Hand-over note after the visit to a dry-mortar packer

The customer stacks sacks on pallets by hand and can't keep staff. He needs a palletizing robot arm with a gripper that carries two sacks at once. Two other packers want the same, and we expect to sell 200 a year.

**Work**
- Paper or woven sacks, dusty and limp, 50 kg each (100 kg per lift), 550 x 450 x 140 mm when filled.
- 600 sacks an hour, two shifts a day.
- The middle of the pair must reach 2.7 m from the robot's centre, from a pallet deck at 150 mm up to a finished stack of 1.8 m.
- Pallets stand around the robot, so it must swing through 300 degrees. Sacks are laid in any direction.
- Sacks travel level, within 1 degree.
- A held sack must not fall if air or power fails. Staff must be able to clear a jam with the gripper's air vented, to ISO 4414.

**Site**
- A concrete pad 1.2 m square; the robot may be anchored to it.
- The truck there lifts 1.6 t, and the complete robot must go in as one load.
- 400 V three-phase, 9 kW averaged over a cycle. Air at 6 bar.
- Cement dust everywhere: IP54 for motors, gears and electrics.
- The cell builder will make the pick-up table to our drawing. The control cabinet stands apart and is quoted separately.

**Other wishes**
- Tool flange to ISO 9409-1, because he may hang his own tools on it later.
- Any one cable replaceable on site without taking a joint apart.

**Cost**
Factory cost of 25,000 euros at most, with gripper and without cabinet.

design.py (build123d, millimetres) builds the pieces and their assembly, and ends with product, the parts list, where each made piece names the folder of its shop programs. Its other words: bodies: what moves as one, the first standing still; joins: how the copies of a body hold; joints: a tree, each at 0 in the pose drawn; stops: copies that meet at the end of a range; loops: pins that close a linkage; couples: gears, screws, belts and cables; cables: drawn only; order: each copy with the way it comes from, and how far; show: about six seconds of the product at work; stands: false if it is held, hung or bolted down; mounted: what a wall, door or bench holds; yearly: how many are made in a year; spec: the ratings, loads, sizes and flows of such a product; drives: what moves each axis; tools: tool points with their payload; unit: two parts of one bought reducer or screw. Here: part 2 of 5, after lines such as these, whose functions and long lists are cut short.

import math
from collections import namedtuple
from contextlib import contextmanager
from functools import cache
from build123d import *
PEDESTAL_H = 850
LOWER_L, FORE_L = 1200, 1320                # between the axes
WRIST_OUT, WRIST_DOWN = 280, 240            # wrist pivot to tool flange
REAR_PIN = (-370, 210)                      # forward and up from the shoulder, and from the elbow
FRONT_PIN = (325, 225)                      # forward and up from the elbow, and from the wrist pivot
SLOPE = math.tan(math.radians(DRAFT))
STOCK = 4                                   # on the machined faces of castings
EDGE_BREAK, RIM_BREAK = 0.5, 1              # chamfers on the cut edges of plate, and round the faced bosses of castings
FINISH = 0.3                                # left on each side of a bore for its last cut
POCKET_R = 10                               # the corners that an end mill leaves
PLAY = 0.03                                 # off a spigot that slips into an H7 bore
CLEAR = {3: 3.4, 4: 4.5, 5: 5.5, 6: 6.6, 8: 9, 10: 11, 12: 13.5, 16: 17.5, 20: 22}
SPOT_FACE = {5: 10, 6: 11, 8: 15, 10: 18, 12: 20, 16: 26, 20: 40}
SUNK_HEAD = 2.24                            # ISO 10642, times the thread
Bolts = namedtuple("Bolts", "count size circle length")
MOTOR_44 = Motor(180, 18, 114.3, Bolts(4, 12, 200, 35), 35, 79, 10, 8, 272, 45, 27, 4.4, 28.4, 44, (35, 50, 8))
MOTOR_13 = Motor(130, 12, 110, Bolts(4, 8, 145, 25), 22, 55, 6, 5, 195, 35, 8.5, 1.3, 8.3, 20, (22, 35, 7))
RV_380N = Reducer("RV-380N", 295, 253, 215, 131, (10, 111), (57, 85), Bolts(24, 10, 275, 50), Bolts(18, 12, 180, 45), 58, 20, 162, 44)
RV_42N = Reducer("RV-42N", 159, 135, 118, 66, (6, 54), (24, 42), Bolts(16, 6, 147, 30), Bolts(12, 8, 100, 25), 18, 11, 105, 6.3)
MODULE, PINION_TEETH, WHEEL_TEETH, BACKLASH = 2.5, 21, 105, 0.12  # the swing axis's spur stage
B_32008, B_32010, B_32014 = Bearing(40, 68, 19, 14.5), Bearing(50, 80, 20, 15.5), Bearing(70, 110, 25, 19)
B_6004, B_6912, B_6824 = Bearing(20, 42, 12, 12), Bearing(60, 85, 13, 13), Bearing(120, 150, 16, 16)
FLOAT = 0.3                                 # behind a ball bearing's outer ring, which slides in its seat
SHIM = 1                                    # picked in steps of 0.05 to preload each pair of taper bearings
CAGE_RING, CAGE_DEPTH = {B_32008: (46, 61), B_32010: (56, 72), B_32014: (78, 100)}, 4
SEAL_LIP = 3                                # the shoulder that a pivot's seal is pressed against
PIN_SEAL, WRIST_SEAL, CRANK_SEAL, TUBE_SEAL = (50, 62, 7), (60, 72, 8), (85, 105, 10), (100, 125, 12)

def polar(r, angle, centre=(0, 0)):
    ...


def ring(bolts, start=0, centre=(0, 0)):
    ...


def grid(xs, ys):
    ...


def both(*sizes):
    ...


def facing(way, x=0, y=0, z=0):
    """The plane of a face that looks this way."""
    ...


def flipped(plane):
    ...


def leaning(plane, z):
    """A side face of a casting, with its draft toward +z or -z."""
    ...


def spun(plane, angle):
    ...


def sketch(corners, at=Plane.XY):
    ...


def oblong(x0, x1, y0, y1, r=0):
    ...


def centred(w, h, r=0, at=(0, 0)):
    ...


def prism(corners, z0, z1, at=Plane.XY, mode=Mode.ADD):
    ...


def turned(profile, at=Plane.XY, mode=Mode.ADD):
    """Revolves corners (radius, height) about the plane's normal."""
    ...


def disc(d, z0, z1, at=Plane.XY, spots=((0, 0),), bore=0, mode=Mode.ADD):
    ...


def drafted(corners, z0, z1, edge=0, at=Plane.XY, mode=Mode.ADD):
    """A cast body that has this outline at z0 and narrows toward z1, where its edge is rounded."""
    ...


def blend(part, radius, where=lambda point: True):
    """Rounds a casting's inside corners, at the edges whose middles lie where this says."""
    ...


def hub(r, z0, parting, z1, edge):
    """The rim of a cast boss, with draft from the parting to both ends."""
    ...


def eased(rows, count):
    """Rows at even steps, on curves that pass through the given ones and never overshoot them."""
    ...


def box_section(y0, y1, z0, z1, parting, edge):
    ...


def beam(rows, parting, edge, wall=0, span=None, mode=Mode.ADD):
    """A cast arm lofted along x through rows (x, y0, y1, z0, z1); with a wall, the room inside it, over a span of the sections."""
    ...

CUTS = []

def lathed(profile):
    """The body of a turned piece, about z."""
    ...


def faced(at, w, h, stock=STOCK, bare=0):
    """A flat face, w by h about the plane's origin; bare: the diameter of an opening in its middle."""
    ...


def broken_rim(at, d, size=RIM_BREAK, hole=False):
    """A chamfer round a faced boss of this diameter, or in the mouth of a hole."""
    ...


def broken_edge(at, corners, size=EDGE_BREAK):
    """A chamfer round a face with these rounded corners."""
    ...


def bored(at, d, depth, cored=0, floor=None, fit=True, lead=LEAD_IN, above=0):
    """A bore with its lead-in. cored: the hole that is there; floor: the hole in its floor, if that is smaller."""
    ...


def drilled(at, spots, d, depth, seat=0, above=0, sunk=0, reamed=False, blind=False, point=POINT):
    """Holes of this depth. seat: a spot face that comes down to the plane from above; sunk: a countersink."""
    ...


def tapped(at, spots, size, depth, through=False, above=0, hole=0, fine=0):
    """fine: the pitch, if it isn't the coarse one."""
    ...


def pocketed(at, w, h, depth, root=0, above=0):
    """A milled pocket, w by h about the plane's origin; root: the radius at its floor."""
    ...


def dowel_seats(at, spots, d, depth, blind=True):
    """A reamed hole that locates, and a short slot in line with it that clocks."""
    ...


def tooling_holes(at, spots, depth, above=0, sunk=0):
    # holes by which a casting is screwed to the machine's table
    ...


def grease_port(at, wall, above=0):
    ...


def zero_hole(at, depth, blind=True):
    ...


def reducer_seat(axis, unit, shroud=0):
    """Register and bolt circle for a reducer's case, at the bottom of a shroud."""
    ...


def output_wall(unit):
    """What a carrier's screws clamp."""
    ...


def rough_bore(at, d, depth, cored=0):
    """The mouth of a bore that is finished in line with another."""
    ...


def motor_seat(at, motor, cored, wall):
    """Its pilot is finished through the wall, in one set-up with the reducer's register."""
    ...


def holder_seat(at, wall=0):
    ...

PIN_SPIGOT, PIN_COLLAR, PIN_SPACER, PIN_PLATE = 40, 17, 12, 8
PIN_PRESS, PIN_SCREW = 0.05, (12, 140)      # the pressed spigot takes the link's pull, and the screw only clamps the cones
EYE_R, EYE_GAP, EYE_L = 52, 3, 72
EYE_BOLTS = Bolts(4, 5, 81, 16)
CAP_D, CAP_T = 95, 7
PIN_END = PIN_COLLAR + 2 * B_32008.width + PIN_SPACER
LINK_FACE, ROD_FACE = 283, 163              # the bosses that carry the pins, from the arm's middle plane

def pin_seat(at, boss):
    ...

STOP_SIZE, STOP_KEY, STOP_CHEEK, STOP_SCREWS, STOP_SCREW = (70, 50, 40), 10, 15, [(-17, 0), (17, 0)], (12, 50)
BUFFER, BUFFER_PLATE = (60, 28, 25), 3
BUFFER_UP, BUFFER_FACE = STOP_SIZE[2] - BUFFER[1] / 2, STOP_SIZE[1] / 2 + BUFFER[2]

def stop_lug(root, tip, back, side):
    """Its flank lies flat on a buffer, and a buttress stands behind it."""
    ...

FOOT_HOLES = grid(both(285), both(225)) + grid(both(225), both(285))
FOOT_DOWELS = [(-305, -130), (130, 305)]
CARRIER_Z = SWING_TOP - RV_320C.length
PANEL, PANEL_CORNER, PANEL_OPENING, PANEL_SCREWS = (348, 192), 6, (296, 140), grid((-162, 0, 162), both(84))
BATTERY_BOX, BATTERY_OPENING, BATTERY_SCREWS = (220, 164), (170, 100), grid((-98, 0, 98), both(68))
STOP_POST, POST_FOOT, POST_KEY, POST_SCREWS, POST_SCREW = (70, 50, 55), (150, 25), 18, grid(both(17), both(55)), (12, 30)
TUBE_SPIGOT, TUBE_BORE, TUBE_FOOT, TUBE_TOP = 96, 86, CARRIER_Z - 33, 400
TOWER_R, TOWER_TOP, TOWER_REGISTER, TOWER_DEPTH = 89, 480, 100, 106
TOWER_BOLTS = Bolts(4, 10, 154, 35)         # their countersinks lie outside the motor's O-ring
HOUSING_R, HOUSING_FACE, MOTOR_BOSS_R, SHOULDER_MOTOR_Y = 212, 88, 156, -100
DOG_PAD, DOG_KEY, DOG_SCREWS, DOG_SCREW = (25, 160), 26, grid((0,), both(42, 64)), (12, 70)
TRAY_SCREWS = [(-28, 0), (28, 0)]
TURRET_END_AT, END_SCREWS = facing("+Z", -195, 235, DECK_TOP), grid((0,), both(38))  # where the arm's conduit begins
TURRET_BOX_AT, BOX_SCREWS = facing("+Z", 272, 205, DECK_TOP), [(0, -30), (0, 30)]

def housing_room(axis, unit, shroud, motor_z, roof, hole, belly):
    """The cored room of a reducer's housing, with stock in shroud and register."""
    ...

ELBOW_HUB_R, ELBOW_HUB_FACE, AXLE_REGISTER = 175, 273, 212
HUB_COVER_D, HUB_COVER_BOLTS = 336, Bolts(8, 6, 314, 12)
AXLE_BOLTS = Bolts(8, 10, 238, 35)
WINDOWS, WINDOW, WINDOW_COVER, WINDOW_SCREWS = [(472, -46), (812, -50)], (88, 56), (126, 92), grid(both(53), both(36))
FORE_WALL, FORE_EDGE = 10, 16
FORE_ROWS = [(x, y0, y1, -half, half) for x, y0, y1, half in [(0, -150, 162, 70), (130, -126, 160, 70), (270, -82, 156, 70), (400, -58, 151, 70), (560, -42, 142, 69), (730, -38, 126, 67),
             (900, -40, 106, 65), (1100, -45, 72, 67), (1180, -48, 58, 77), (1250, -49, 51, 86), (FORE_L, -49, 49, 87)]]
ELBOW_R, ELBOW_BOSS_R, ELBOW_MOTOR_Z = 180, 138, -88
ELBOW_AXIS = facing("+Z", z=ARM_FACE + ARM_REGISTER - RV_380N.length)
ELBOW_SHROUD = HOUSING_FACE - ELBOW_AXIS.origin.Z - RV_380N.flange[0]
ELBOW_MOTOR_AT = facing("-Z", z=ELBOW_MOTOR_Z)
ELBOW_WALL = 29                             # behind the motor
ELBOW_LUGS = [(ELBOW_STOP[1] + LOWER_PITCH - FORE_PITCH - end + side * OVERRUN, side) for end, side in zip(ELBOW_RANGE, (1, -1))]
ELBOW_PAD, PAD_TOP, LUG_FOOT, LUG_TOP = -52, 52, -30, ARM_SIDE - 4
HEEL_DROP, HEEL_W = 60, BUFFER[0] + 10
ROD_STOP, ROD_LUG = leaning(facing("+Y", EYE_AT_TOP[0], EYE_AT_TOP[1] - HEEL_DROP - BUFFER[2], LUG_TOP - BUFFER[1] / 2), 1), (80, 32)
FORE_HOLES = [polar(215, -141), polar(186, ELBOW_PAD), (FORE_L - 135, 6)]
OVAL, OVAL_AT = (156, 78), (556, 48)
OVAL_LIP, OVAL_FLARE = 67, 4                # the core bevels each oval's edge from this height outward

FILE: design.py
CABLE_HOLE, CABLE_HOLE_D = Plane((1110, 70, 0), (0, 0, 1), (*polar(1, 80), 0)), 50  # square to the arm's back
CHEEK_R, CHEEK_FACE, FORK_W, FORK_DEPTH = 55, 92, 116, 112
SHAFT_BOLTS = Bolts(4, 6, 79, 20)
ELBOW_END_AT, CABLE_INLET = spun(facing("-Z", 262, 85, -70), 90), facing("-Z", 262, -10, -70)  # where the conduit ends, and where four of its lines go into the arm
ELBOW_PORT = facing("-Z", 0, -112, ELBOW_MOTOR_Z)


@cache
def forearm_skin():
    boss, far = ELBOW_MOTOR_Z - STOCK, HOUSING_FACE + STOCK
    with BuildPart() as skin:
        beam(FORE_ROWS, 0, FORE_EDGE)
        turned([(0, boss), (ELBOW_BOSS_R - 1, boss), (ELBOW_BOSS_R, -80), *hub(ELBOW_R, -80, 0, far, 14)[:2], (ELBOW_R - SLOPE * far, far, 6), (0, far)])
        blend(skin.part, 6)
        turned([(0, -CHEEK_FACE - STOCK), *hub(CHEEK_R + 1, -CHEEK_FACE - STOCK, 0, CHEEK_FACE + STOCK, 4), (0, CHEEK_FACE + STOCK)], facing("+Z", FORE_L))
        for angle, side in ELBOW_LUGS:
            for end in (LUG_TOP, LUG_FOOT):
                drafted(stop_lug(160, 265, 115, side), 0, end, 2, spun(Plane.XY, angle))
        x, y, z = ROD_STOP.origin
        drafted(centred(*ROD_LUG, 8, (x, y + SLOPE * (z - 58) - ROD_LUG[1] / 2)), 58, LUG_TOP, 2)
        for end in both(PAD_TOP):
            drafted(oblong(160, 200, -42, 42, 8), 0, end, 4, spun(Plane.XY, ELBOW_PAD))
    return skin.part


@cache
def forearm_rooms():
    start = ELBOW_AXIS.origin.Z
    with BuildPart() as housing:
        housing_room(ELBOW_AXIS, RV_380N, ELBOW_SHROUD, ELBOW_MOTOR_Z - start, ELBOW_MOTOR_Z + ELBOW_WALL - start, 100, 156)
    with BuildPart() as hollow:
        beam(FORE_ROWS, 0, FORE_EDGE, FORE_WALL, (1, -2))
        disc(2 * ELBOW_R, -90, 90, mode=Mode.SUBTRACT)
        prism(centred(*OVAL, OVAL[1] / 2, OVAL_AT), *both(OVAL_LIP))
        mouth = sketch(centred(OVAL[0] + 2 * OVAL_FLARE, OVAL[1] + 2 * OVAL_FLARE, OVAL[1] / 2 + OVAL_FLARE))
        for way, z in zip(("+Z", "-Z"), both(OVAL_LIP + OVAL_FLARE)):
            add(facing(way, *OVAL_AT, z) * Solid.extrude_taper(mouth, (0, 0, OVAL_FLARE + 1), 45))
        disc(CABLE_HOLE_D, -36, 8, CABLE_HOLE)
    with BuildPart() as fork:
        prism(oblong(FORE_L - FORK_DEPTH, FORE_L + 80, -FORK_W / 2, FORK_W / 2, 10), -70, 70, Plane.XZ)
    return housing.part, hollow.part, fork.part


def make_forearm():
    near, far = facing("-Z", FORE_L, 0, -CHEEK_FACE), facing("+Z", FORE_L, 0, CHEEK_FACE)
    with BuildPart() as arm:
        add(forearm_skin())
        add(forearm_rooms(), mode=Mode.SUBTRACT)
        bored(facing("+Z", z=LUG_TOP), 2 * ELBOW_R + 4, LUG_TOP - HOUSING_FACE, cored=RV_380N.outside - 8, fit=False, lead=0)
        reducer_seat(ELBOW_AXIS, RV_380N, ELBOW_SHROUD)
        faced(far, 2 * CHEEK_R + 4, 2 * CHEEK_R + 4)
        bored(CABLE_INLET, CABLE_HOLE_D, FORE_WALL + 2, fit=False)
        tapped(ELBOW_END_AT, END_SCREWS, 6, FORE_WALL, through=True)
        faced(ELBOW_MOTOR_AT, 2 * ELBOW_BOSS_R + 6, 2 * ELBOW_BOSS_R + 6)
        broken_rim(ELBOW_MOTOR_AT, 2 * (ELBOW_BOSS_R - 1))
        motor_seat(ELBOW_MOTOR_AT, MOTOR_44, 100, ELBOW_WALL)
        grease_port(ELBOW_PORT, ELBOW_WALL)
        zero_hole(facing("-X", -ELBOW_R, 0, 0), 14)
        tapped(flipped(ROD_STOP.offset(-ROD_LUG[1])), [(0, 0)], 8, ROD_LUG[1], through=True)
        faced(near, 2 * CHEEK_R + 4, 2 * CHEEK_R + 4)
        for cheek in (far, near):
            broken_rim(cheek, 2 * (CHEEK_R + 1 - SLOPE * CHEEK_FACE))
            rough_bore(cheek, WRIST_SEAL[0], CHEEK_FACE - FORK_W / 2 + 1)
        bored(far, WRIST_SEAL[0], 2 * CHEEK_FACE + 0.5, cored=WRIST_SEAL[0] - 2 * FINISH, lead=0)  # both cheeks in one pass
        for spot, (low, top) in zip(FORE_HOLES, ((LUG_FOOT, LUG_TOP), both(PAD_TOP), both(80))):
            for way, z in (("+Z", top), ("-Z", low)):
                tooling_holes(facing(way, *spot, z), [(0, 0)], (top - low) / 2)
        tapped(near, ring(SHAFT_BOLTS, 45), SHAFT_BOLTS.size, 15)
    return arm.part


# ================================================================ bell crank (x forward, y up)
CRANK_HUB_R, CRANK_HUB, CRANK_ARMS, CRANK_PARTING = 82, (298, 380), (305, 353), 330
CRANK_COLLAR, CRANK_SPACER, CRANK_WEB = 312, 10, 336  # the bearings stand back to back, for the links pull beside them
CONE_PROUD = B_32014.width - B_32014.cup
CRANK_SHOULDER = CRANK_COLLAR + CONE_PROUD
CRANK_BOLTS = Bolts(6, 6, 134, 20)
FRONT_BOSS = 78                             # solid behind the rod's pin
# The rod pulls far beside the hub, so the front arm is a deep H, whose two flanges run down the long boss as gussets
FRONT_BACK, FRONT_WEB, FRONT_GUSSETS = 375, 312, (105, 185)
CRANK_CLAMP = leaning(facing("+Y", FRONT_PIN[0], FRONT_PIN[1] + EYE_R + 4, 205), -1)


def crank_arm_plan(length, r=0):
    return [(20, -58, r), (length, -40, r), (length, 40, r), (20, 58, r)]


def crank_rear_arm(length):
    with BuildPart() as arm:
        for side in CRANK_ARMS:
            drafted(crank_arm_plan(length, 10), CRANK_PARTING, side, 6)
    return arm.part


def crank_front_arm(length):
    root, tip = FRONT_GUSSETS
    with BuildPart() as arm:
        for side in (tip - 1, FRONT_BACK):
            drafted(crank_arm_plan(length), CRANK_PARTING, side)
        prism([(0, FRONT_BACK + 1), (0, CRANK_ARMS[0]), (root, CRANK_ARMS[0], 40), (length + 1, tip), (length + 1, FRONT_BACK + 1)], *both(CRANK_HUB_R), Plane.XZ, Mode.INTERSECT)
        fillet([e for e in arm.edges() if abs((e % 0.5).X) > 0.5 and abs(e.center().Z - CRANK_PARTING) > 1], 6)
        drafted([(100, -38, 10), (length + 20, -24, 10), (length + 20, 24, 10), (100, 38, 10)], tip - 2, FRONT_WEB, 5, mode=Mode.SUBTRACT)
    return arm.part


@cache
def crank_skin():
    with BuildPart() as skin:
        turned([(0, CRANK_HUB[0]), *hub(CRANK_HUB_R, CRANK_HUB[0], CRANK_PARTING, CRANK_HUB[1] + STOCK, 5), (0, CRANK_HUB[1] + STOCK)])
        for arm, pin, face, back in ((crank_rear_arm, REAR_PIN, LINK_FACE, CRANK_ARMS[1]), (crank_front_arm, FRONT_PIN, ROD_FACE, FRONT_BACK)):
            along, length = spun(Plane.XY, math.degrees(math.atan2(pin[1], pin[0]))), math.hypot(*pin)
            add(along * arm(length))
            drafted([(100, -37, 10), (length - 72, -27, 10), (length - 72, 27, 10), (100, 37, 10)], back + 1, CRANK_WEB, 5, along, Mode.SUBTRACT)
            turned([(0, face - STOCK), *hub(EYE_R + (3 if face == ROD_FACE else 0), face - STOCK, CRANK_PARTING, back + 3, 4), (0, back + 3)], facing("+Z", *pin))
        x, y, z = CRANK_CLAMP.origin
        for end in (z - 22, CRANK_ARMS[1] - 4):
            drafted(centred(44, 26, 8, (x, y + SLOPE * (CRANK_PARTING - z) - 13)), CRANK_PARTING, end)
    return skin.part


@cache
def crank_room():
    with BuildPart() as room:
        disc(CRANK_SEAL[1] - 2 * STOCK, CRANK_HUB[0] - 1, CRANK_HUB[1] + STOCK + 1)
        turned([(0, ROD_FACE + FRONT_BOSS), (33, ROD_FACE + FRONT_BOSS, 12), (38, FRONT_BACK + 4), (0, FRONT_BACK + 4)], facing("+Z", *FRONT_PIN))
    return room.part


def make_bell_crank():
    outer = facing("+Z", z=CRANK_HUB[1])
    with BuildPart() as crank:
        add(crank_skin())
        add(crank_room(), mode=Mode.SUBTRACT)
        faced(outer, 2 * CRANK_HUB_R + 4, 2 * CRANK_HUB_R + 4, STOCK + 2)
        broken_rim(outer, 2 * (CRANK_HUB_R - SLOPE * (CRANK_HUB[1] - CRANK_PARTING)))
        bored(outer, B_32014.outside, CRANK_HUB[1] - CRANK_SHOULDER, cored=CRANK_SEAL[1] - 2 * STOCK)
        bored(facing("+Z", z=CRANK_SHOULDER), CRANK_SEAL[1], CRANK_SHOULDER - CRANK_HUB[0] + 1, cored=CRANK_SEAL[1] - 2 * STOCK)
        tapped(outer, ring(CRANK_BOLTS), CRANK_BOLTS.size, 14)
        holder_seat(CRANK_CLAMP)
        for pin, face, boss in ((REAR_PIN, LINK_FACE, CRANK_ARMS[1] + 3 - LINK_FACE), (FRONT_PIN, ROD_FACE, FRONT_BOSS)):
            faced(facing("-Z", *pin, face), 2 * EYE_R + 4, 2 * EYE_R + 4)
            broken_rim(facing("-Z", *pin, face), 2 * EYE_R - 3)
            pin_seat(facing("-Z", *pin, face), boss)
            tooling_holes(facing("+Z", z=CRANK_WEB), [(pin[0] * f, pin[1] * f) for f in (0.35, 0.7)], CRANK_WEB - CRANK_ARMS[0])
    return crank.part


# ================================================================ rear link and levelling rod (x along them, z = 0 amid the eyes)
BOW, LINK_SECTION, ROD_SECTION = 180, (76, 58), (60, 46)
FLANGE, POCKET_DEPTH, POCKETS = 13, 14, 3
ROD_MIDDLE = ROD_FACE - EYE_GAP - EYE_L / 2
HEEL_END, HEEL_INSIDE = LUG_TOP - BUFFER[1] - ROD_MIDDLE, CAP_D / 2 + 2  # the heel reaches past the eye's cap


def link_skin(length, bow, section):
    depth, width = section
    with BuildPart() as skin:
        if bow:
            radius = (length ** 2 / 4 + bow ** 2) / (2 * bow)
            sweep_angle = 2 * math.degrees(math.asin(length / 2 / radius))
            centre = Axis((length / 2, bow - radius, 0), (0, 0, 1))
            start = Plane(centre.position, (*polar(1, 90 - sweep_angle / 2), 0), (*polar(1, -sweep_angle / 2), 0))
            revolve(sketch(box_section(radius - depth / 2, radius + depth / 2, -width / 2, width / 2, 0, 5), start), centre, sweep_angle)
            step = (sweep_angle - 8) / POCKETS
            half, span = depth / 2 - FLANGE, step - 3.4
            for k, side in grid(range(POCKETS), (-1, 1)):
                mouth, floor = side * (width / 2 + 1), side * (width / 2 - POCKET_DEPTH)
                groove = [(radius - half - 1, mouth), (radius - half + 1, floor, 4), (radius + half - 1, floor, 4), (radius + half + 1, mouth)]
                revolve(sketch(groove, start).rotate(centre, 5.7 + k * step), centre, span, mode=Mode.SUBTRACT)
                for angle in (5.7 + k * step, 5.7 + k * step + span):
                    turned([(0, mouth), (half + 1.2, mouth), (half - 0.8, floor, 4), (0, floor)], facing("+Z", *polar(radius, 90 - sweep_angle / 2 + angle, (length / 2, bow - radius))), Mode.SUBTRACT)
        else:
            prism(box_section(-depth / 2, depth / 2, -width / 2, width / 2, 0, 5), 0, length, Plane.YZ)
            step = (length - 140) / (POCKETS + 1)
            for k, side in grid(range(POCKETS + 1), (-1, 1)):
                drafted(oblong(76 + k * step, 64 + (k + 1) * step, FLANGE - depth / 2 - 2, depth / 2 - FLANGE + 2, 10), side * (width / 2 + 1), side * (width / 2 - POCKET_DEPTH), 4, mode=Mode.SUBTRACT)
            sole = SLOPE * (ROD_STOP.origin.Z - ROD_MIDDLE) - HEEL_DROP
            for top, end in ((-30, 6), (-30, -EYE_L / 2 - 1), (STOCK - HEEL_INSIDE, HEEL_END)):
                drafted([(-HEEL_W / 2, sole, 3), (HEEL_W / 2, sole, 3), (HEEL_W / 2, top), (-HEEL_W / 2, top)], 0, end)
        for x in (0, length):
            turned([(0, -EYE_L / 2 - STOCK), *hub(EYE_R, -EYE_L / 2 - STOCK, 0, EYE_L / 2, 3), (0, EYE_L / 2)], facing("+Z", x))
        blend(skin.part, 4, lambda p: HEEL_W / 2 < min(p.X, length - p.X) < EYE_R + 1)
    return skin.part


def link_rooms(length):
    with BuildPart() as rooms:
        disc(PIN_SEAL[1] - 2 * STOCK, -EYE_L / 2 - STOCK - 1, EYE_L / 2 + 1, spots=[(0, 0), (length, 0)])
    return rooms.part


def link(length, bow, section):
    shoulder = EYE_L + EYE_GAP - PIN_COLLAR
    with BuildPart() as piece:
        add(link_skin(length, bow, section))
        add(link_rooms(length), mode=Mode.SUBTRACT)
        for x in (0, length):
            eye = facing("-Z", x, 0, -EYE_L / 2)
            if bow or x:
                faced(eye, 2 * EYE_R + 4, 2 * EYE_R + 4, STOCK + 2)
                broken_rim(eye, 2 * EYE_R - 2)
            else:
                pocketed(facing("-Z", x, EYE_R - HEEL_INSIDE, -EYE_L / 2 - STOCK), 2 * EYE_R + 4, 2 * EYE_R, STOCK, above=-HEEL_END - EYE_L / 2)
            bored(eye, B_32008.outside, shoulder, cored=PIN_SEAL[1] - 2 * STOCK)
            bored(eye.offset(-shoulder), PIN_SEAL[1], EYE_L - shoulder - SEAL_LIP, cored=PIN_SEAL[1] - 2 * STOCK, lead=0.5)
            tapped(eye, ring(EYE_BOLTS, 45), EYE_BOLTS.size, 12)
        if bow:
            radius = (length ** 2 / 4 + bow ** 2) / (2 * bow)
            tooling_holes(facing("+Z", z=section[1] / 2 - POCKET_DEPTH), [polar(radius, 90 + a, (length / 2, bow - radius)) for a in both(7, 26)], section[1] - 2 * POCKET_DEPTH)
    return piece.part


def make_rear_link():
    return link(LOWER_L, BOW, LINK_SECTION)


def make_levelling_rod():
    return link(FORE_L, 0, ROD_SECTION)


# ================================================================ wrist housing (x forward, y up, from the wrist pivot)
TONGUE_R, TONGUE_W, TONGUE_FACE = 64, 108, -46
# The pivot's bearings stand back to back, their load centres 80 apart: the rod, which pulls 124 beside them, puts 10 kN on the far one.
# Their thrust closes through spacer, shaft and sleeve, so the seal ring takes only the 2 kN of a swing's start or stop
WRIST_CONE_BACK, CAGE_RELIEF = 42, (77, 5)
WRIST_CUP_BACK = WRIST_CONE_BACK - B_32010.width
WRIST_SHOULDER = WRIST_CUP_BACK + B_32010.cup
RING_BOLTS = Bolts(6, 6, 100, 20)
BARREL_R, BARREL_END, TOOL_MOTOR_Y, FLANGE_T = 100, -208, -82, 24
TOOL_AXIS = facing("-Y", WRIST_OUT, FLANGE_T + RV_42N.length - WRIST_DOWN)
TOOL_SHROUD = TOOL_AXIS.origin.Y - BARREL_END - RV_42N.flange[0]
TOOL_MOTOR_AT = spun(facing("+Y", WRIST_OUT, TOOL_MOTOR_Y), -90)
HORN_BOSS, MOTOR_POCKET, TOOL_WALL = 68, MOTOR_13.square + 2, 24
# The rod pulls with 5 kN when the forearm is at its highest. The horn's far and back walls, which lead this to the tongue, are twice as thick as the others
HORN_ROWS = [(-100, 174, 385, -104, 106, 100), (-50, 160, 398, -108, 124, 92), (20, 156, 420, -112, 146, 84), (100, 160, 442, -113, 178, 84), (180, 168, 454, -110, 201, 90), (260, 176, 456, -104, 207, 96)]  # y, x0, x1, z0, z1, far back radius
HORN_INSIDE = [(-100, 189, 372, -91, 91, 87), (-50, 185, 385, -95, 98, 84), (20, 185, 407, -99, 116, 76), (100, 188, 429, -100, 148, 72), (180, 194, 441, -97, 167, 72), (260, 200, 443, -91, 169, 74)]
HORN_NEAR_CUT = [(120, 44), (213, -49, 40), (275, -49, 70), (359, 35, 120), (383, 162, 30), (500, 200), (500, 300), (120, 300)]
HORN_FAR_CUT = [(120, 58), (197, 58, 45), (233, 102, 95), (289, 244), (358, 235), (500, 137), (500, 300), (120, 300)]
VALVE_AT = facing("+X", 456, 122, 20)
VALVE_SCREWS = [(0, -18), (0, 18)]
TOOL_PORT, TOOL_ZERO = facing("+X", WRIST_OUT + BARREL_R, -122), facing("+X", WRIST_OUT + BARREL_R, BARREL_END + 12)
TONGUE_NEAR, TONGUE_WEB = 6 - TONGUE_W / 2, 18
TONGUE_POCKET, TONGUE_HOLES = oblong(70, 142, -44, 36, 16), grid((86, 126), (-28, 20))  # on the far side
WRIST_CLAMP = facing("-Z", 118, -4, TONGUE_NEAR)
HORN_PAD = facing("+Y", FRONT_PIN[0], FRONT_PIN[1] + EYE_R + 1, ROD_FACE + HORN_BOSS / 2)  # the casting stands on this pad to be machined


def horn(rows, r, mode=Mode.ADD):
    """Lofted upward through sections that have draft from the middle plane."""
    section = lambda x0, x1, z0, z1, corner: [(x0 - SLOPE * z0, z0, r), (x1 + SLOPE * z0, z0, r), (x1, 0), (x1 - SLOPE * z1, z1, r), (x0 + SLOPE * z1, z1, corner), (x0, 0)]
    loft([sketch(section(*sizes), Plane.XZ.offset(-y)) for y, *sizes in eased(rows, 10)], mode=mode)


@cache
def horn_room():
    with BuildPart() as room:
        horn(HORN_INSIDE, 87)
        prism(oblong(100, 500, -120, TOOL_MOTOR_Y + STOCK), -200, 260, mode=Mode.SUBTRACT)
    return room.part


@cache
def wrist_skin():
    top, end, boss = TONGUE_W / 2, BARREL_END - STOCK - 1.5, ROD_FACE + HORN_BOSS
    with BuildPart() as gusset:
        drafted(oblong(TONGUE_POCKET[1][0] - 20, 210, -52, 48), top - 9, top + 50)
        prism([(TONGUE_POCKET[1][0] - 12, top - 9), (200, top - 9), (200, top + 45), (178, top + 40), (TONGUE_POCKET[1][0] + 8, top - 1, 30)], -70, 70, Plane.XZ, Mode.INTERSECT)
    with BuildPart() as skin:
        horn(HORN_ROWS, 100)
        drafted(HORN_NEAR_CUT, -120, -top - 4, mode=Mode.SUBTRACT)
        for z in both(210):
            drafted(HORN_FAR_CUT, z, 0, mode=Mode.SUBTRACT)
        for z in (TONGUE_NEAR, top - 3):
            drafted([(0, -TONGUE_R + 4), (215, -74), (215, 58), (0, TONGUE_R - 4)], 0, z, 8)
        add(gusset.part)
        turned([(0, TONGUE_FACE - STOCK), *hub(TONGUE_R, TONGUE_FACE - STOCK, 0, top, 4), (0, top)])
        turned([(0, end), (BARREL_R, end), (BARREL_R, -80), (0, -80)], facing("+Y", WRIST_OUT))
        for z in both(BARREL_R + 1):
            prism([(end, 0), (end + SLOPE * abs(z), z), (end - 1, z), (end - 1, 0)], WRIST_OUT - BARREL_R - 1, WRIST_OUT + BARREL_R + 1, Plane.YZ, Mode.SUBTRACT)
        add(horn_room(), mode=Mode.SUBTRACT)
        turned([(0, ROD_FACE - STOCK), (EYE_R, ROD_FACE - STOCK), (EYE_R - 2, boss, 5), (0, boss)], facing("+Z", *FRONT_PIN))
        prism(box_section(-14, 14, -31, 31, -VALVE_AT.origin.Z, 8), -18, 0, VALVE_AT)
        drafted(oblong(-30, 30, 30, EYE_R + 5, 4), ROD_FACE - STOCK, boss - 10, at=facing("+Z", *FRONT_PIN))
    return skin.part


@cache
def wrist_rooms():
    with BuildPart() as barrel:
        housing_room(TOOL_AXIS, RV_42N, TOOL_SHROUD, TOOL_AXIS.origin.Y - TOOL_MOTOR_Y, TOOL_AXIS.origin.Y - TOOL_MOTOR_Y + TOOL_WALL, 96, 76)
        turned([(0, -STOCK - 1), (16, -STOCK - 1), (14, PIN_SPIGOT - 2, 4), (0, PIN_SPIGOT - 2)], facing("+Z", *FRONT_PIN, ROD_FACE))
    with BuildPart() as eye:
        disc(WRIST_SEAL[1] - 2 * STOCK, -TONGUE_W / 2 - 1, TONGUE_W / 2 + 1)
        drafted(TONGUE_POCKET, TONGUE_W / 2, TONGUE_NEAR + TONGUE_WEB, 8)
    return barrel.part, eye.part


def make_wrist_housing():
    eye, shoulder, pin = facing("-Z", z=TONGUE_FACE), facing("-Z", z=WRIST_SHOULDER), facing("-Z", *FRONT_PIN, ROD_FACE)
    with BuildPart() as wrist:
        add(wrist_skin())
        add(wrist_rooms(), mode=Mode.SUBTRACT)
        faced(facing("-Y", WRIST_OUT, BARREL_END), 2 * BARREL_R + 4, 2 * BARREL_R + 4, STOCK + 2, bare=150)
        broken_rim(facing("-Y", WRIST_OUT, BARREL_END), 2 * BARREL_R)
        reducer_seat(TOOL_AXIS, RV_42N, TOOL_SHROUD)
        pocketed(TOOL_MOTOR_AT.offset(STOCK), MOTOR_POCKET, MOTOR_POCKET, STOCK)
        motor_seat(TOOL_MOTOR_AT, MOTOR_13, 96, TOOL_WALL)
        bored(eye.offset(STOCK), 2 * TONGUE_R + 4, STOCK, cored=WRIST_SEAL[1] - 2 * STOCK, fit=False, lead=0)
        bored(eye, B_32010.outside, WRIST_SHOULDER - TONGUE_FACE, cored=WRIST_SEAL[1] - 2 * STOCK)
        bored(shoulder, *CAGE_RELIEF, cored=WRIST_SEAL[1] - 2 * STOCK, fit=False, lead=0)
        bored(shoulder.offset(-CAGE_RELIEF[1]), WRIST_SEAL[1], TONGUE_W / 2 - WRIST_SHOULDER - CAGE_RELIEF[1] - SEAL_LIP, cored=WRIST_SEAL[1] - 2 * STOCK)
        tapped(eye, ring(RING_BOLTS), RING_BOLTS.size, 15)
        bored(pin.offset(STOCK), 2 * EYE_R + 2, STOCK, fit=False, lead=0)
        pocketed(facing("-Z", FRONT_PIN[0], FRONT_PIN[1] + EYE_R - 2, ROD_FACE - STOCK), 72, 26, STOCK)
        faced(HORN_PAD, 64, HORN_BOSS + 12)
        pin_seat(pin, HORN_BOSS)
        tooling_holes(facing("+Z", z=TONGUE_NEAR + TONGUE_WEB), TONGUE_HOLES, TONGUE_WEB + 2)
        holder_seat(WRIST_CLAMP, TONGUE_WEB)
        for way, y, depth in (("+Y", 60, 30), ("-Y", -71, 33)):
            tooling_holes(facing(way, 106, y, 12), grid(both(20), both(24)), depth)
        tapped(VALVE_AT, VALVE_SCREWS, 6, 14)
        grease_port(TOOL_PORT, 24)
        zero_hole(TOOL_ZERO, 12)
    return wrist.part


# ================================================================ turned pieces
def sunk_hole(size, top, bottom):
    """The corners of a countersunk hole on the axis, from its mouth down."""
    way = math.copysign(1, top - bottom)
    return [(SUNK_HEAD * size / 2, top), (CLEAR[size] / 2, top - way * (SUNK_HEAD * size - CLEAR[size]) / 2), (CLEAR[size] / 2, bottom)]


def make_link_pin():
    seat, collar, neck, hole = B_32008.bore / 2, PIN_SEAL[0] / 2, CAGE_RING[B_32008][0] / 2, CLEAR[PIN_SCREW[0]] / 2
    spigot, step = seat + PIN_PRESS / 2, PIN_COLLAR - CAGE_DEPTH
    with BuildPart() as pin:
        lathed([(hole, -PIN_SPIGOT), (spigot, -PIN_SPIGOT, 1), (spigot, 0), (collar, 0, 0.5), (collar, step, 1.2), (neck, step), (neck, PIN_COLLAR, 0.3), (seat, PIN_COLLAR), (seat, PIN_END - 0.5, 1), (hole, PIN_END - 0.5)])
    return pin.part


def spacer(bore, outside, length):
    with BuildPart() as piece:
        lathed(oblong(bore / 2, outside / 2, 0, length, 0.5))
    return piece.part


def make_pin_spacer():
    return spacer(B_32008.bore + 0.2, B_32008.bore + 10, PIN_SPACER)


def make_crank_spacer():
    return spacer(CAGE_RING[B_32014][1], B_32014.outside - 0.2, CRANK_SPACER)


def make_wrist_spacer():
    return spacer(CAGE_RING[B_32010][1], B_32010.outside - 0.2, 2 * WRIST_CUP_BACK - SHIM)


def end_plate(d, thick, size):
    with BuildPart() as plate:
        lathed([(d / 2, 0, 0.5), (d / 2, thick, 1), *sunk_hole(size, thick, 0)])
    return plate.part


CRANK_PLATE = 12
CRANK_END = CRANK_COLLAR + 2 * B_32014.width + CRANK_SPACER


def make_pin_end_plate():
    return end_plate(CAGE_RING[B_32008][0], PIN_PLATE, PIN_SCREW[0])


def make_crank_end_plate():
    return end_plate(84, CRANK_PLATE, 16)


def bearing_cap(bearing, d, thick, spigot, recess, bore, boss=(0, 0)):
    """Its spigot holds the bearing's cup."""
    r, top = bearing.outside / 2 - PLAY, [(boss[0] / 2, thick), (boss[0] / 2, boss[1], 1), (0, boss[1])] if boss[0] else [(0, thick)]
    lathed([(0, recess), (bore / 2, recess), (bore / 2, -spigot, 0.3), (r, -spigot, 0.5), (r, 0), (d / 2, 0), (d / 2, thick, 1.5), *top])


def make_pin_cap():
    with BuildPart() as cap:
        bearing_cap(B_32008, CAP_D, CAP_T, EYE_GAP + EYE_L - PIN_END - SHIM, 2, CAGE_RING[B_32008][1])
        drilled(facing("+Z", z=CAP_T), ring(EYE_BOLTS, 45), CLEAR[5], CAP_T, sunk=SUNK_HEAD * 5)
    return cap.part


CRANK_CAP, CAP_BOSS = (156, 11), (60, 27)   # the boss carries a conduit holder


def make_crank_cap():
    with BuildPart() as cap:
        bearing_cap(B_32014, *CRANK_CAP, CRANK_HUB[1] - CRANK_END + CONE_PROUD, 6, CRANK_SEAL[1], CAP_BOSS)
        drilled(facing("+Z", z=CRANK_CAP[1]), ring(CRANK_BOLTS), CLEAR[6], CRANK_CAP[1])
        holder_seat(facing("+Z", z=CAP_BOSS[1]))
    return cap.part


AXLE_FLANGE = (266, 15)


def make_crank_axle():
    face, spigot, collar, seat = ELBOW_HUB_FACE, AXLE_REGISTER / 2 - PLAY, CRANK_SEAL[0] / 2, B_32014.bore / 2
    with BuildPart() as axle:
        lathed([(0, face - 8), (spigot, face - 8, 1), (spigot, face), (AXLE_FLANGE[0] / 2, face), (AXLE_FLANGE[0] / 2, face + AXLE_FLANGE[1], 2), (collar + 6, face + AXLE_FLANGE[1]), (collar, face + AXLE_FLANGE[1] + 6),
                (collar, CRANK_COLLAR, 1), (seat, CRANK_COLLAR), (seat, CRANK_END - SHIM, 1), (0, CRANK_END - SHIM)])
        drilled(facing("+Z", z=face + AXLE_FLANGE[1]), ring(AXLE_BOLTS), CLEAR[10], AXLE_FLANGE[1], sunk=SUNK_HEAD * 10)
        tapped(facing("+Z", z=CRANK_END - SHIM), [(0, 0)], 16, 32)
    return axle.part


SHAFT_HEAD, SHAFT_END, SLEEVE_END = (100, 8), 80, 94


def make_wrist_shaft():
    top, neck, seat = -CHEEK_FACE - SHAFT_HEAD[1], WRIST_SEAL[0] / 2 - PLAY / 2, B_32010.bore / 2
    with BuildPart() as shaft:
        lathed([(0, top), (SHAFT_HEAD[0] / 2, top, 2), (SHAFT_HEAD[0] / 2, -CHEEK_FACE), (neck, -CHEEK_FACE), (neck, -WRIST_CONE_BACK, 1), (seat, -WRIST_CONE_BACK), (seat, SHAFT_END, 1), (0, SHAFT_END)])
        drilled(facing("-Z", z=top), ring(SHAFT_BOLTS, 45), CLEAR[6], SHAFT_HEAD[1], sunk=SUNK_HEAD * 6)
        tapped(facing("+Z", z=SHAFT_END), [(0, 0)], 16, 32)
    return shaft.part


def make_wrist_sleeve():
    r, bore = WRIST_SEAL[0] / 2 - PLAY / 2, B_32010.bore / 2 + PLAY
    with BuildPart() as sleeve:
        lathed([(bore, SHAFT_END + SHIM), (bore, WRIST_CONE_BACK, 0.5), (r, WRIST_CONE_BACK, 1), (r, SLEEVE_END, 1), *sunk_hole(16, SLEEVE_END, SHAFT_END + SHIM)])
    return sleeve.part


def make_wrist_seal_ring():
    r, seat, spigot, thick = B_32010.outside / 2 - PLAY, WRIST_SEAL[1] / 2, -TONGUE_FACE - WRIST_SHOULDER, TONGUE_W / 2 + TONGUE_FACE
    relief, step = CAGE_RELIEF[0] / 2, CAGE_RELIEF[1] - spigot
    with BuildPart() as piece:
        lathed([(seat, thick - SEAL_LIP), (seat, step, 0.8), (relief, step), (relief, -spigot), (r, -spigot, 0.3), (r, 0), (TONGUE_R - 5, 0), (TONGUE_R - 5, thick, 1), (seat - STOCK, thick, 0.5), (seat - STOCK, thick - SEAL_LIP)])
        drilled(facing("+Z", z=thick), ring(RING_BOLTS), CLEAR[RING_BOLTS.size], thick, sunk=SUNK_HEAD * RING_BOLTS.size)
    return piece.part


FLANGE_D, FLANGE_BORE, FLANGE_CIRCLE, FLANGE_POCKET = 160, 80, 125, 6  # ISO 9409-1-125-6-M10, with four more threads and a second pin hole
FLANGE_DEPTH, CARRIER_TURN = 8, 15
FLANGE_SCREWS, FLANGE_DOWELS = [polar(FLANGE_CIRCLE / 2, 30 * k) for k in range(12) if k % 6], [polar(FLANGE_CIRCLE / 2, a) for a in (0, 180)]


def make_tool_flange():
    with BuildPart() as flange:
        lathed([(0, FLANGE_DEPTH), (FLANGE_BORE / 2, FLANGE_DEPTH), (FLANGE_BORE / 2, 0, 0.8), (FLANGE_D / 2, 0, 1), (FLANGE_D / 2, 20, 1), (70, 20), (70, FLANGE_T + FLANGE_POCKET, 0.5),
                (RV_42N.carrier / 2, FLANGE_T + FLANGE_POCKET, 0.8), (RV_42N.carrier / 2, FLANGE_T), (0, FLANGE_T)])
        seat = FLANGE_T - output_wall(RV_42N)
        drilled(facing("-Z", z=seat), ring(RV_42N.out_bolts, CARRIER_TURN), CLEAR[8], output_wall(RV_42N), seat=SPOT_FACE[8], above=seat)
        tapped(facing("-Z"), FLANGE_SCREWS, 10, 17)
        drilled(facing("-Z"), FLANGE_DOWELS, 10, 10, reamed=True, blind=True)
        grease_port(facing("-Z", z=FLANGE_DEPTH), FLANGE_T - FLANGE_DEPTH)
        zero_hole(facing("+X", FLANGE_D / 2, 0, 13), 8)
    return flange.part

def make_centre_tube():
    foot, spigot = TUBE_FOOT, TUBE_SPIGOT / 2 + 0.04  # pressed into the base
    with BuildPart() as tube:
        lathed([(TUBE_BORE / 2, foot, 2), (spigot, foot, 1), (spigot, CARRIER_Z), (TUBE_SEAL[0] / 2 + 2, CARRIER_Z), (TUBE_SEAL[0] / 2 + 2, CARRIER_Z + 4), (TUBE_SEAL[0] / 2, CARRIER_Z + 6), (TUBE_SEAL[0] / 2, TUBE_TOP, 2), (TUBE_BORE / 2, TUBE_TOP, 2)])
    return tube.part


ADAPTER_D, ADAPTER_T, ADAPTER_BORE = 226, 20, 88


def make_motor_adapter():
    with BuildPart() as adapter:
        lathed([(ADAPTER_BORE / 2, -6), (TOWER_REGISTER / 2 - PLAY / 2, -6, 0.8), (TOWER_REGISTER / 2 - PLAY / 2, 0), (ADAPTER_D / 2, 0, 1), (ADAPTER_D / 2, ADAPTER_T, 1),
                (MOTOR_44.pilot / 2, ADAPTER_T, 0.8), (MOTOR_44.pilot / 2, ADAPTER_T - 6), (ADAPTER_BORE / 2, ADAPTER_T - 6)])
        drilled(facing("+Z", z=ADAPTER_T), ring(TOWER_BOLTS), CLEAR[10], ADAPTER_T, sunk=SUNK_HEAD * 10)
        tapped(facing("+Z", z=ADAPTER_T), ring(MOTOR_44.bolts, 45), MOTOR_44.bolts.size, ADAPTER_T, through=True)
    return adapter.part


def gear_outline(teeth):
    """20 degree involute teeth, the first on +x."""
    pitch, pressure = MODULE * teeth / 2, math.radians(20)
    base, tip, root = pitch * math.cos(pressure), pitch + MODULE, pitch - 1.25 * MODULE
    roll = lambda r: math.tan(math.acos(min(base / r, 1))) - math.acos(min(base / r, 1))
    half = lambda r: math.degrees((math.pi * MODULE / 2 - BACKLASH) / (2 * pitch) + roll(pitch) - roll(r))
    low = root + 0.38 * MODULE
    flank = [(root, half(low) + math.degrees(0.3 * MODULE / root)), (root + 0.11 * MODULE, half(low) + math.degrees(0.09 * MODULE / root)), *((r, half(r)) for r in (low + (tip - low) * k / 6 for k in range(7)))]
    edges = []
    for k in range(teeth):
        a, step = 360 * k / teeth, 360 / teeth
        edges += [Edge.make_spline([Vector(*polar(r, a - h)) for r, h in flank]), Edge.make_three_point_arc(polar(tip, a - half(tip)), polar(tip, a), polar(tip, a + half(tip))),
                  Edge.make_spline([Vector(*polar(r, a + h)) for r, h in flank[::-1]]), Edge.make_three_point_arc(polar(root, a + flank[0][1]), polar(root, a + step / 2), polar(root, a + step - flank[0][1]))]
    return Face(Wire(edges))


PINION_FACE, PINION_SCREW_SEAT, KEYWAY = (147, 177), 160, (6, 56)  # from the motor's flange
PINION_JOURNAL, KEY_UP = (112, 126), 3      # a bearing beside the teeth takes their force off the motor's shaft
RUN_OUT = (43, 6)                           # the groove in which the keyway's tool and its chips come free
JOURNAL_PRESS = {B_6912: 0.015, B_6004: 0.01, B_6824: 0.015}  # k5, ground


def make_swing_pinion():
    bore, tip, journal = MOTOR_44.shaft / 2, MODULE * (PINION_TEETH + 2) / 2, (B_6912.bore + JOURNAL_PRESS[B_6912]) / 2
    with BuildPart() as pinion:
        lathed([(bore, KEYWAY[0], 0.8), (28, KEYWAY[0], 1), (28, 100), (33, 105), (33, PINION_JOURNAL[0]), (journal, PINION_JOURNAL[0]), (journal, PINION_JOURNAL[1], 0.8), (21, PINION_JOURNAL[1]), (21, PINION_FACE[0]),
                (tip, PINION_FACE[0]), (tip, PINION_FACE[1], 1), (7.5, PINION_FACE[1]), (7.5, PINION_SCREW_SEAT),
                (4.5, PINION_SCREW_SEAT), (4.5, MOTOR_44.shaft_l), (bore, MOTOR_44.shaft_l),
                (bore, KEYWAY[1] + RUN_OUT[1]), (RUN_OUT[0] / 2, KEYWAY[1] + RUN_OUT[1]), (RUN_OUT[0] / 2, KEYWAY[1]), (bore, KEYWAY[1])])
        at = Plane.XY.offset(PINION_FACE[0] - 1)
        extrude(at * (Face(Wire.make_circle(tip + 1)) - gear_outline(PINION_TEETH)), PINION_FACE[1] - PINION_FACE[0] + 2, dir=(0, 0, 1), mode=Mode.SUBTRACT)
        prism(oblong(0, bore + KEY_UP + 0.3, -MOTOR_44.key / 2, MOTOR_44.key / 2), KEYWAY[0] - 1, KEYWAY[1], mode=Mode.SUBTRACT)
    return pinion.part


STOP_SEAT, POST_SEAT = STOP_SIZE[2] - STOP_SCREW[0], POST_FOOT[1] - POST_SCREW[0]
# The dog bears the swing drive's stall, 28 kN, at 205 MPa. In a crash at full speed and reach, 4.2 kJ, it bends by about 47 degrees over the post's edge,
# under 122 kN at first and 175 kN as it hardens, and is then renewed
DOG_T, DOG_FOOT, DOG_ROOT, DOG_TIP, DOG_NECK, DOG_L = DOG_PAD[0], 45, 48, 32, 85, 113


def make_stop_dog():
    half = [(DOG_PAD[1] / 2, 0, 1), (DOG_PAD[1] / 2, DOG_FOOT, 3), (DOG_ROOT / 2, DOG_FOOT, 6), (DOG_TIP / 2, DOG_NECK, 20), (DOG_TIP / 2, DOG_L, 3)]
    with BuildPart() as dog:
        blank(half + [(-x, *rest) for x, *rest in half[::-1]], DOG_T)
        drilled(facing("-Y", z=DOG_T / 2), [(y, x) for x, y in DOG_SCREWS], CLEAR[DOG_SCREW[0]], DOG_FOOT)
    return dog.part


def make_stop_post():
    (length, width, height), step = STOP_POST, (POST_FOOT[0] - STOP_POST[1]) / 2 + POCKET_R
    with BuildPart() as post:
        Box(length, POST_FOOT[0], height, align=(Align.CENTER, Align.CENTER, Align.MIN))
        for y in both((width + step) / 2):
            pocketed(facing("+Z", 0, y, height), length + 2 * POCKET_R + 2, step, height - POST_FOOT[1], root=4)
        drilled(facing("+Z", z=POST_SEAT), POST_SCREWS, CLEAR[POST_SCREW[0]], POST_SEAT, seat=SPOT_FACE[POST_SCREW[0]], above=POST_SCREW[0])
    return post.part


def make_stop_block():
    with BuildPart() as stop:
        Box(*STOP_SIZE, align=(Align.CENTER, Align.CENTER, Align.MIN))
        drilled(facing("+Z", z=STOP_SEAT), STOP_SCREWS, CLEAR[STOP_SCREW[0]], STOP_SEAT, seat=SPOT_FACE[STOP_SCREW[0]], above=STOP_SCREW[0])
        tapped(facing("+Y", 0, STOP_SIZE[1] / 2, BUFFER_UP), [(0, 0)], 8, STOP_SIZE[1], through=True)
    return stop.part


# ================================================================ covers and brackets of sheet
def blank(corners, thick, *holes, windows=()):
    """A laser-cut plate on z = 0; holes: (diameter, spots)."""
    with BuildSketch() as flat:
        add(sketch(corners)) if isinstance(corners, list) else Circle(corners / 2)
        for window in windows:
            add(sketch(window), mode=Mode.SUBTRACT)
        for d, spots in holes:
            with Locations(*spots):
                Circle(d / 2, mode=Mode.SUBTRACT)
    extrude(flat.sketch, thick, dir=(0, 0, 1))
    CUTS.append(dict(kind="blank", face=flat.sketch.face(), thick=thick))


THIN_SHEET, SHEET, THICK_SHEET = 2, 3, 5
GASKET, GASKET_SET, SLEEVE_D = 5, 3.5, 10   # sleeves round the screws stop the foam at 30 % squeeze
SOCKETS, SOCKET_CUTOUT, SOCKET_SCREWS, AIR_INLET = [(-35, 0), (40, 0), (115, 0)], (35, 82), grid(both(16), both(51.5)), (-110, 5)  # heavy-duty connectors, size 16 B
BOARD, BOARD_T, BOARD_HOLES, STANDOFF_L = (130, 76), 1.6, grid(both(60), both(33)), 10
CELLS_AT, CELL_PEGS, BOARD_PLUG = grid((-24,), (23, 2)), [(2.75, 6), (49.25, -6)], (0, -27)  # AA holders and their rivet holes
RATING_PLATE, PANEL_EARTH = (104, 88, 1), (-110, -45)


def make_connector_panel():
    with BuildPart() as panel:
        blank(centred(*PANEL, PANEL_CORNER), THICK_SHEET, (CLEAR[6], PANEL_SCREWS), (20.5, [AIR_INLET]), windows=[centred(*SOCKET_CUTOUT, 3, spot) for spot in SOCKETS])
        outside = facing("+Z", z=THICK_SHEET)
        tapped(outside, [(x + a, y + b) for x, y in SOCKETS for a, b in SOCKET_SCREWS], 4, THICK_SHEET, through=True)
        tapped(outside, [PANEL_EARTH], 5, THICK_SHEET, through=True)
        for face in (outside, facing("-Z")):
            broken_edge(face, centred(*PANEL, PANEL_CORNER))
    return panel.part


def make_panel_gasket():
    with BuildPart() as gasket:
        blank(centred(*PANEL, PANEL_CORNER), GASKET, (SLEEVE_D, PANEL_SCREWS), windows=[centred(*PANEL_OPENING, 12)])
    return gasket.part


def make_battery_cover():
    with BuildPart() as cover:
        blank(centred(*BATTERY_BOX, 6), SHEET, (CLEAR[6], BATTERY_SCREWS), (4.2, BOARD_HOLES))
    return cover.part


def make_battery_gasket():
    with BuildPart() as gasket:
        blank(centred(*BATTERY_BOX, 6), GASKET, (SLEEVE_D, BATTERY_SCREWS), windows=[centred(*BATTERY_OPENING, 12)])
    return gasket.part


def make_rating_plate():
    with BuildPart() as plate:
        blank(centred(*RATING_PLATE[:2], 3), RATING_PLATE[2])
    return plate.part


def make_battery_board():
    with BuildPart() as board:
        blank(centred(*BOARD), BOARD_T, (3.2, BOARD_HOLES), (2.6, [(x + a, y + b) for x, y in CELLS_AT for a, b in CELL_PEGS]))
    return board.part


def make_hub_cover():
    with BuildPart() as cover:
        blank(HUB_COVER_D, SHEET, (CLEAR[6], ring(HUB_COVER_BOLTS)))
        broken_rim(facing("+Z", z=SHEET), HUB_COVER_D, EDGE_BREAK)
    return cover.part


def make_window_cover():
    with BuildPart() as cover:
        blank(centred(*WINDOW_COVER, 5), THIN_SHEET, (CLEAR[5], WINDOW_SCREWS))
    return cover.part


def fold(x0, x1, top, flange, thick=THICK_SHEET, r=THICK_SHEET):
    """A flange on a plate's upper edge, whose outside lies at y = top; toward +z if it is positive. r: the radius inside the bend."""
    face, back = (0, thick) if flange > 0 else (thick, 0)
    start = top - thick - r
    prism([(start, face), (top, face, thick + r), (top, face + flange), (top - thick, face + flange), (top - thick, back, r), (start, back)], x0, x1, Plane.YZ)


TRAY_X, TRAY_TOP, TRAY_FLANGE = (-215, 170), 107, -80
TRAY_WEB = [(TRAY_X[0], 38, 6), (-125, 38, 6), (-125, -24, 6), (TRAY_X[1], -24, 6)]
SHELF_W, SHELF_TOP, SHELF_L, SHELF_LEG = 190, 45, 150, 32
REGULATOR_AT, REGULATOR_SCREWS = facing("+Y", 30, SHELF_TOP, 85), grid(both(52), both(40))
WRIST_BOX_AT = facing("+Y", -64, SHELF_TOP, 75)


def make_cable_tray():
    with BuildPart() as tray:
        blank([*TRAY_WEB, *((x, TRAY_TOP - 2 * THICK_SHEET) for x in TRAY_X[::-1])], THICK_SHEET, (CLEAR[8], TRAY_SCREWS))
        fold(*TRAY_X, TRAY_TOP, TRAY_FLANGE)
        broken_edge(facing("+Z", z=THICK_SHEET), [*TRAY_WEB, *((x, TRAY_TOP + THICK_SHEET, 2) for x in TRAY_X[::-1])])
        broken_edge(Plane((0, TRAY_TOP, THICK_SHEET), (1, 0, 0), (0, 1, 0)), oblong(*TRAY_X, -THICK_SHEET, -TRAY_FLANGE, 1))
    return tray.part


def make_valve_shelf():
    half = SHELF_W / 2
    with BuildPart() as shelf:
        blank([(-half, -SHELF_LEG, 6), (half, -SHELF_LEG, 6), (half, SHELF_TOP - 2 * THICK_SHEET), (-half, SHELF_TOP - 2 * THICK_SHEET)], THICK_SHEET, (CLEAR[6], [(y, x) for x, y in VALVE_SCREWS]))
        fold(-half, half, SHELF_TOP, SHELF_L)
        tapped(REGULATOR_AT, REGULATOR_SCREWS, 5, THICK_SHEET, through=True)
        tapped(WRIST_BOX_AT, BOX_SCREWS, 6, THICK_SHEET, through=True)
    return shelf.part


# ================================================================ pedestal (heights from the floor)
PEDESTAL_W, TOP_T, TOP_CORNER, SOLE, SOLE_T = 900, 23, 8, 220, 15
TOP_STOCK, TOP_HOLES = 2, grid(both(250), both(250)) + grid(both(310), (0,))  # the top is faced and drilled after welding
TUBE, TUBE_WALL, TUBE_R, LEG_AT, LOW_RAIL = 100, 6, 9, 395, 240
LEG_L, RAIL_L = PEDESTAL_H - TOP_T - SOLE_T, 2 * LEG_AT - TUBE
LEG_PADS, PAD_SCREWS = (765, 440), [(-22, 0), (22, 0)]
GUSSET, GUSSET_T = (52, 160), 10
HATCH, HATCH_COVER, HATCH_BOLTS = 420, 480, Bolts(8, 6, 452, 16)  # to the swing reducer's screws and the harness


def make_top_plate():
    with BuildPart() as plate:
        blank(centred(PEDESTAL_W, PEDESTAL_W, TOP_CORNER), TOP_T + TOP_STOCK, (HATCH, [(0, 0)]))
        faced(facing("+Z", z=TOP_T), PEDESTAL_W + 4, PEDESTAL_W + 4, TOP_STOCK)
        for face in (facing("+Z", z=TOP_T), facing("-Z")):
            broken_edge(face, centred(PEDESTAL_W, PEDESTAL_W, TOP_CORNER))
            broken_rim(face, HATCH, EDGE_BREAK, hole=True)
        tooling_holes(facing("+Z", z=TOP_T), TOP_HOLES, TOP_T, above=TOP_STOCK, sunk=8)
        tapped(facing("+Z", z=TOP_T), FOOT_HOLES, 20, TOP_T, through=True)
        drilled(facing("+Z", z=TOP_T), FOOT_DOWELS, 10, TOP_T)  # a drift pushes the dowels out from below
        drilled(facing("+Z", z=TOP_T), FOOT_DOWELS, 16, 16, reamed=True, blind=True)
        tapped(facing("-Z"), ring(HATCH_BOLTS), HATCH_BOLTS.size, 12)
    return plate.part


def make_hatch_cover():
    with BuildPart() as cover:
        blank(HATCH_COVER, SHEET, (CLEAR[6], ring(HATCH_BOLTS)))
    return cover.part


def make_hatch_gasket():
    with BuildPart() as gasket:
        blank(HATCH_COVER, GASKET, (SLEEVE_D, ring(HATCH_BOLTS)), (HATCH + 4, [(0, 0)]))
    return gasket.part


def square_tube(length):
    blank(centred(TUBE, TUBE, TUBE_R), length, windows=[centred(TUBE - 2 * TUBE_WALL, TUBE - 2 * TUBE_WALL, TUBE_R - TUBE_WALL)])


def make_leg():
    with BuildPart() as leg:
        square_tube(LEG_L)
        for z in LEG_PADS:
            tapped(facing("-Y", 0, -TUBE / 2, z), PAD_SCREWS, 6, TUBE_WALL, through=True)
    return leg.part


def make_rail():
    with BuildPart() as rail:
        square_tube(RAIL_L)
        drilled(facing("-Y", 0, -TUBE / 2, RAIL_L / 2), [(0, 0)], 6, TUBE_WALL + 1)  # vent
    return rail.part


def make_sole_plate():
    with BuildPart() as plate:
        blank(centred(SOLE, SOLE, 10), SOLE_T, (22, grid(both(82), both(82))))  # for M20 floor anchors
    return plate.part


def make_gusset():
    with BuildPart() as gusset:
        blank([(0, 0), (GUSSET[0], 0), (GUSSET[0], 12), (10, GUSSET[1]), (0, GUSSET[1])], GUSSET_T)
    return gusset.part


# ================================================================ gripper (x along it, z = 0 on the tool flange)
PROFILE, BEAM_Y, BEAM_L, CROSS_L, POST_L, POST_Y = 40, 110, 1200, 720, 270, 338
MOUNT, MOUNT_T, MOUNT_SCREWS = (260, 270), 15, grid(both(105), both(BEAM_Y))
BEAM_UNDER = -MOUNT_T - 2 * PROFILE
STATION_X, HANGER_X = 305, 218              # a bag station from the middle, and its bearings from the station's middle; a station takes a sack up to 560 long, with 20 to spare at either end plate
STATION, STATION_T, STATION_SCREWS = (250, 260), 10, grid(both(35), both(BEAM_Y))
SHAFT_Y, SHAFT_Z, SHAFT_D, HANGER_T, HANGER_W, HANGER_SCREWS = 270, -230, 25, 20, 80, both(25)
SWING_ARM_X, SWING_ARM, SWING_ARM_T, SWING_HUB_R, HUB_FLAT = 156, (40, 150), 20, 44, 37
BAR, BAR_L, SIDE_BAR, SIDE_BAR_DOWN, NOTCH = (30, 25), 590, (30, 8), 88, 3
FINGER_T, FINGER_PITCH, FINGERS, FINGER_W, FINGER_DROP, TINE = 15, 78, 8, 24, 228, 195
FINGER_X = [FINGER_PITCH * (k - (FINGERS - 1) / 2) for k in range(FINGERS)]
OPEN = 45                                   # the fingers stand open
LEVER_X, LEVER_R, LEVER_T, LEVER_FLAT, CLEVIS_PIN, CLEVIS_W = 85, 98, 15, 33, 12, 40
CYLINDER_AT = (-62, -150)                   # the rear pivot of a finger cylinder, across and up
PRESS_BODY, PRESS_SCREWS, PRESS_PLATE, PRESS_PLATE_SCREWS, PRESS_STROKE = (54, 120, 125), grid(both(19), both(20)), (440, 300, 40), grid(both(15), both(22)), 75
T_SLOT = [(-4.1, 0), (-4.1, -4.3), (-10, -4.3), (-10, -7), (-4.8, -12.2), (4.8, -12.2), (10, -7), (10, -4.3), (4.1, -4.3), (4.1, 0)]


def profile_section(cells):
    """Slot 8 aluminium profile, 40 wide and cells x 40 high: its outline and its hollows."""
    w, h, middles, corners = PROFILE / 2, cells * PROFILE / 2, [PROFILE * (k - (cells - 1) / 2) for k in range(cells)], []
    for turn, reach, end, slots in ((0, h, w, [0]), (-90, w, h, middles), (180, h, w, [0]), (90, w, h, middles)):
        edge = [(2 - end, reach), *((m + x, reach + y) for m in slots for x, y in T_SLOT), (end - 2, reach)]
        c, s = round(math.cos(math.radians(turn))), round(math.sin(math.radians(turn)))
        corners += [(x * c - y * s, x * s + y * c) for x, y in edge]
    cores = [[polar(3.4, 30 * k, (0, m)) for k in range(12)] for m in middles]
    return corners, cores + [[(16, -6), (16, 6), (9, 6), (3, 12), (-3, 12), (-9, 6), (-16, 6), (-16, -6), (-9, -6), (-3, -12), (3, -12), (9, -6)]] * (cells - 1)


def profile_bar(cells, length):
    corners, hollows = profile_section(cells)
    blank(corners, length, windows=hollows)


def make_long_beam():
    with BuildPart() as piece:
        profile_bar(2, BEAM_L)
    return piece.part


def make_cross_beam():
    with BuildPart() as piece:
        profile_bar(1, CROSS_L)
        drilled(facing("+Y", 0, PROFILE / 2, CROSS_L / 2), grid((0,), both(BEAM_Y, POST_Y, *(SHAFT_Y + y for y in HANGER_SCREWS))), CLEAR[8], PROFILE)
    return piece.part


def make_hose_post():
    with BuildPart() as piece:
        profile_bar(1, POST_L)
        tapped(facing("-Z"), [(0, 0)], 8, 24)
    return piece.part


def make_mounting_plate():
    with BuildPart() as plate:
        blank(centred(*MOUNT, 15), MOUNT_T, (FLANGE_BORE, [(0, 0)]))
        top = facing("+Z", z=MOUNT_T)
        drilled(top, FLANGE_SCREWS, CLEAR[10], MOUNT_T)
        drilled(top, MOUNT_SCREWS, CLEAR[8], MOUNT_T)
        dowel_seats(top, FLANGE_DOWELS, 10, MOUNT_T, blind=False)
    return plate.part


CLEVIS_SCREWS = [(-11, 0), (11, 0)]
TERMINAL_AT, TERMINAL_SCREWS, TERMINAL_PORTS, TUBE_HOLE, TUBE_HOLE_D = (0, -58), [(-58, 0), (58, 0)], both(7.5, 22.5, 37.5), (0, 75), 26


def make_station_plate():
    with BuildPart() as plate:
        blank(centred(*STATION, 10), STATION_T, (TUBE_HOLE_D, [TUBE_HOLE]))
        top = facing("+Z", z=STATION_T)
        drilled(top, STATION_SCREWS + [(s * (LEVER_X + x), s * CYLINDER_AT[0]) for s in (-1, 1) for x, _ in CLEVIS_SCREWS], CLEAR[8], STATION_T)
        drilled(top, PRESS_SCREWS, CLEAR[6], STATION_T)
        tapped(facing("+Z", *TERMINAL_AT, STATION_T), TERMINAL_SCREWS, 5, STATION_T, through=True)
    return plate.part


HANGER_UP, EDGE_STOCK = BEAM_UNDER - PROFILE - SHAFT_Z, 1.5


def make_bearing_hanger():
    """The edge that it hangs by is milled parallel to its bearing's axis."""
    edge, top = facing("+Y", 0, HANGER_UP, HANGER_T / 2), HANGER_UP + EDGE_STOCK
    with BuildPart() as hanger:
        blank([(-HANGER_W / 2, top), (-HANGER_W / 2, -34, 30), (HANGER_W / 2, -34, 30), (HANGER_W / 2, top)], HANGER_T, (36, [(0, 0)]))
        bored(facing("+Z", z=HANGER_T), B_6004.outside, B_6004.width + FLOAT, cored=36)
        faced(edge, HANGER_W + 2, HANGER_T + 2, EDGE_STOCK)
        tapped(edge, grid(HANGER_SCREWS, (0,)), 8, 23)
    return hanger.part


# Lever and swing arms have slit hubs. A 12.9 pinch screw clamps each with about 150 N m, against the cylinder's 115; a DIN 6885 key clocks it and backs the clamp
KEY, KEY_SEAT, HUB_KEYWAY, GROUND_D = (8, 7, 28), 4, SHAFT_D / 2 + 3.3, SHAFT_D - 0.04
SLIT, PINCH_SCREW, PINCH_UP, PINCH_SEAT = 2, (8, 45), 22, 27


def key_seat(z):
    return spun(facing("+X", SHAFT_D / 2, 0, z), 90)
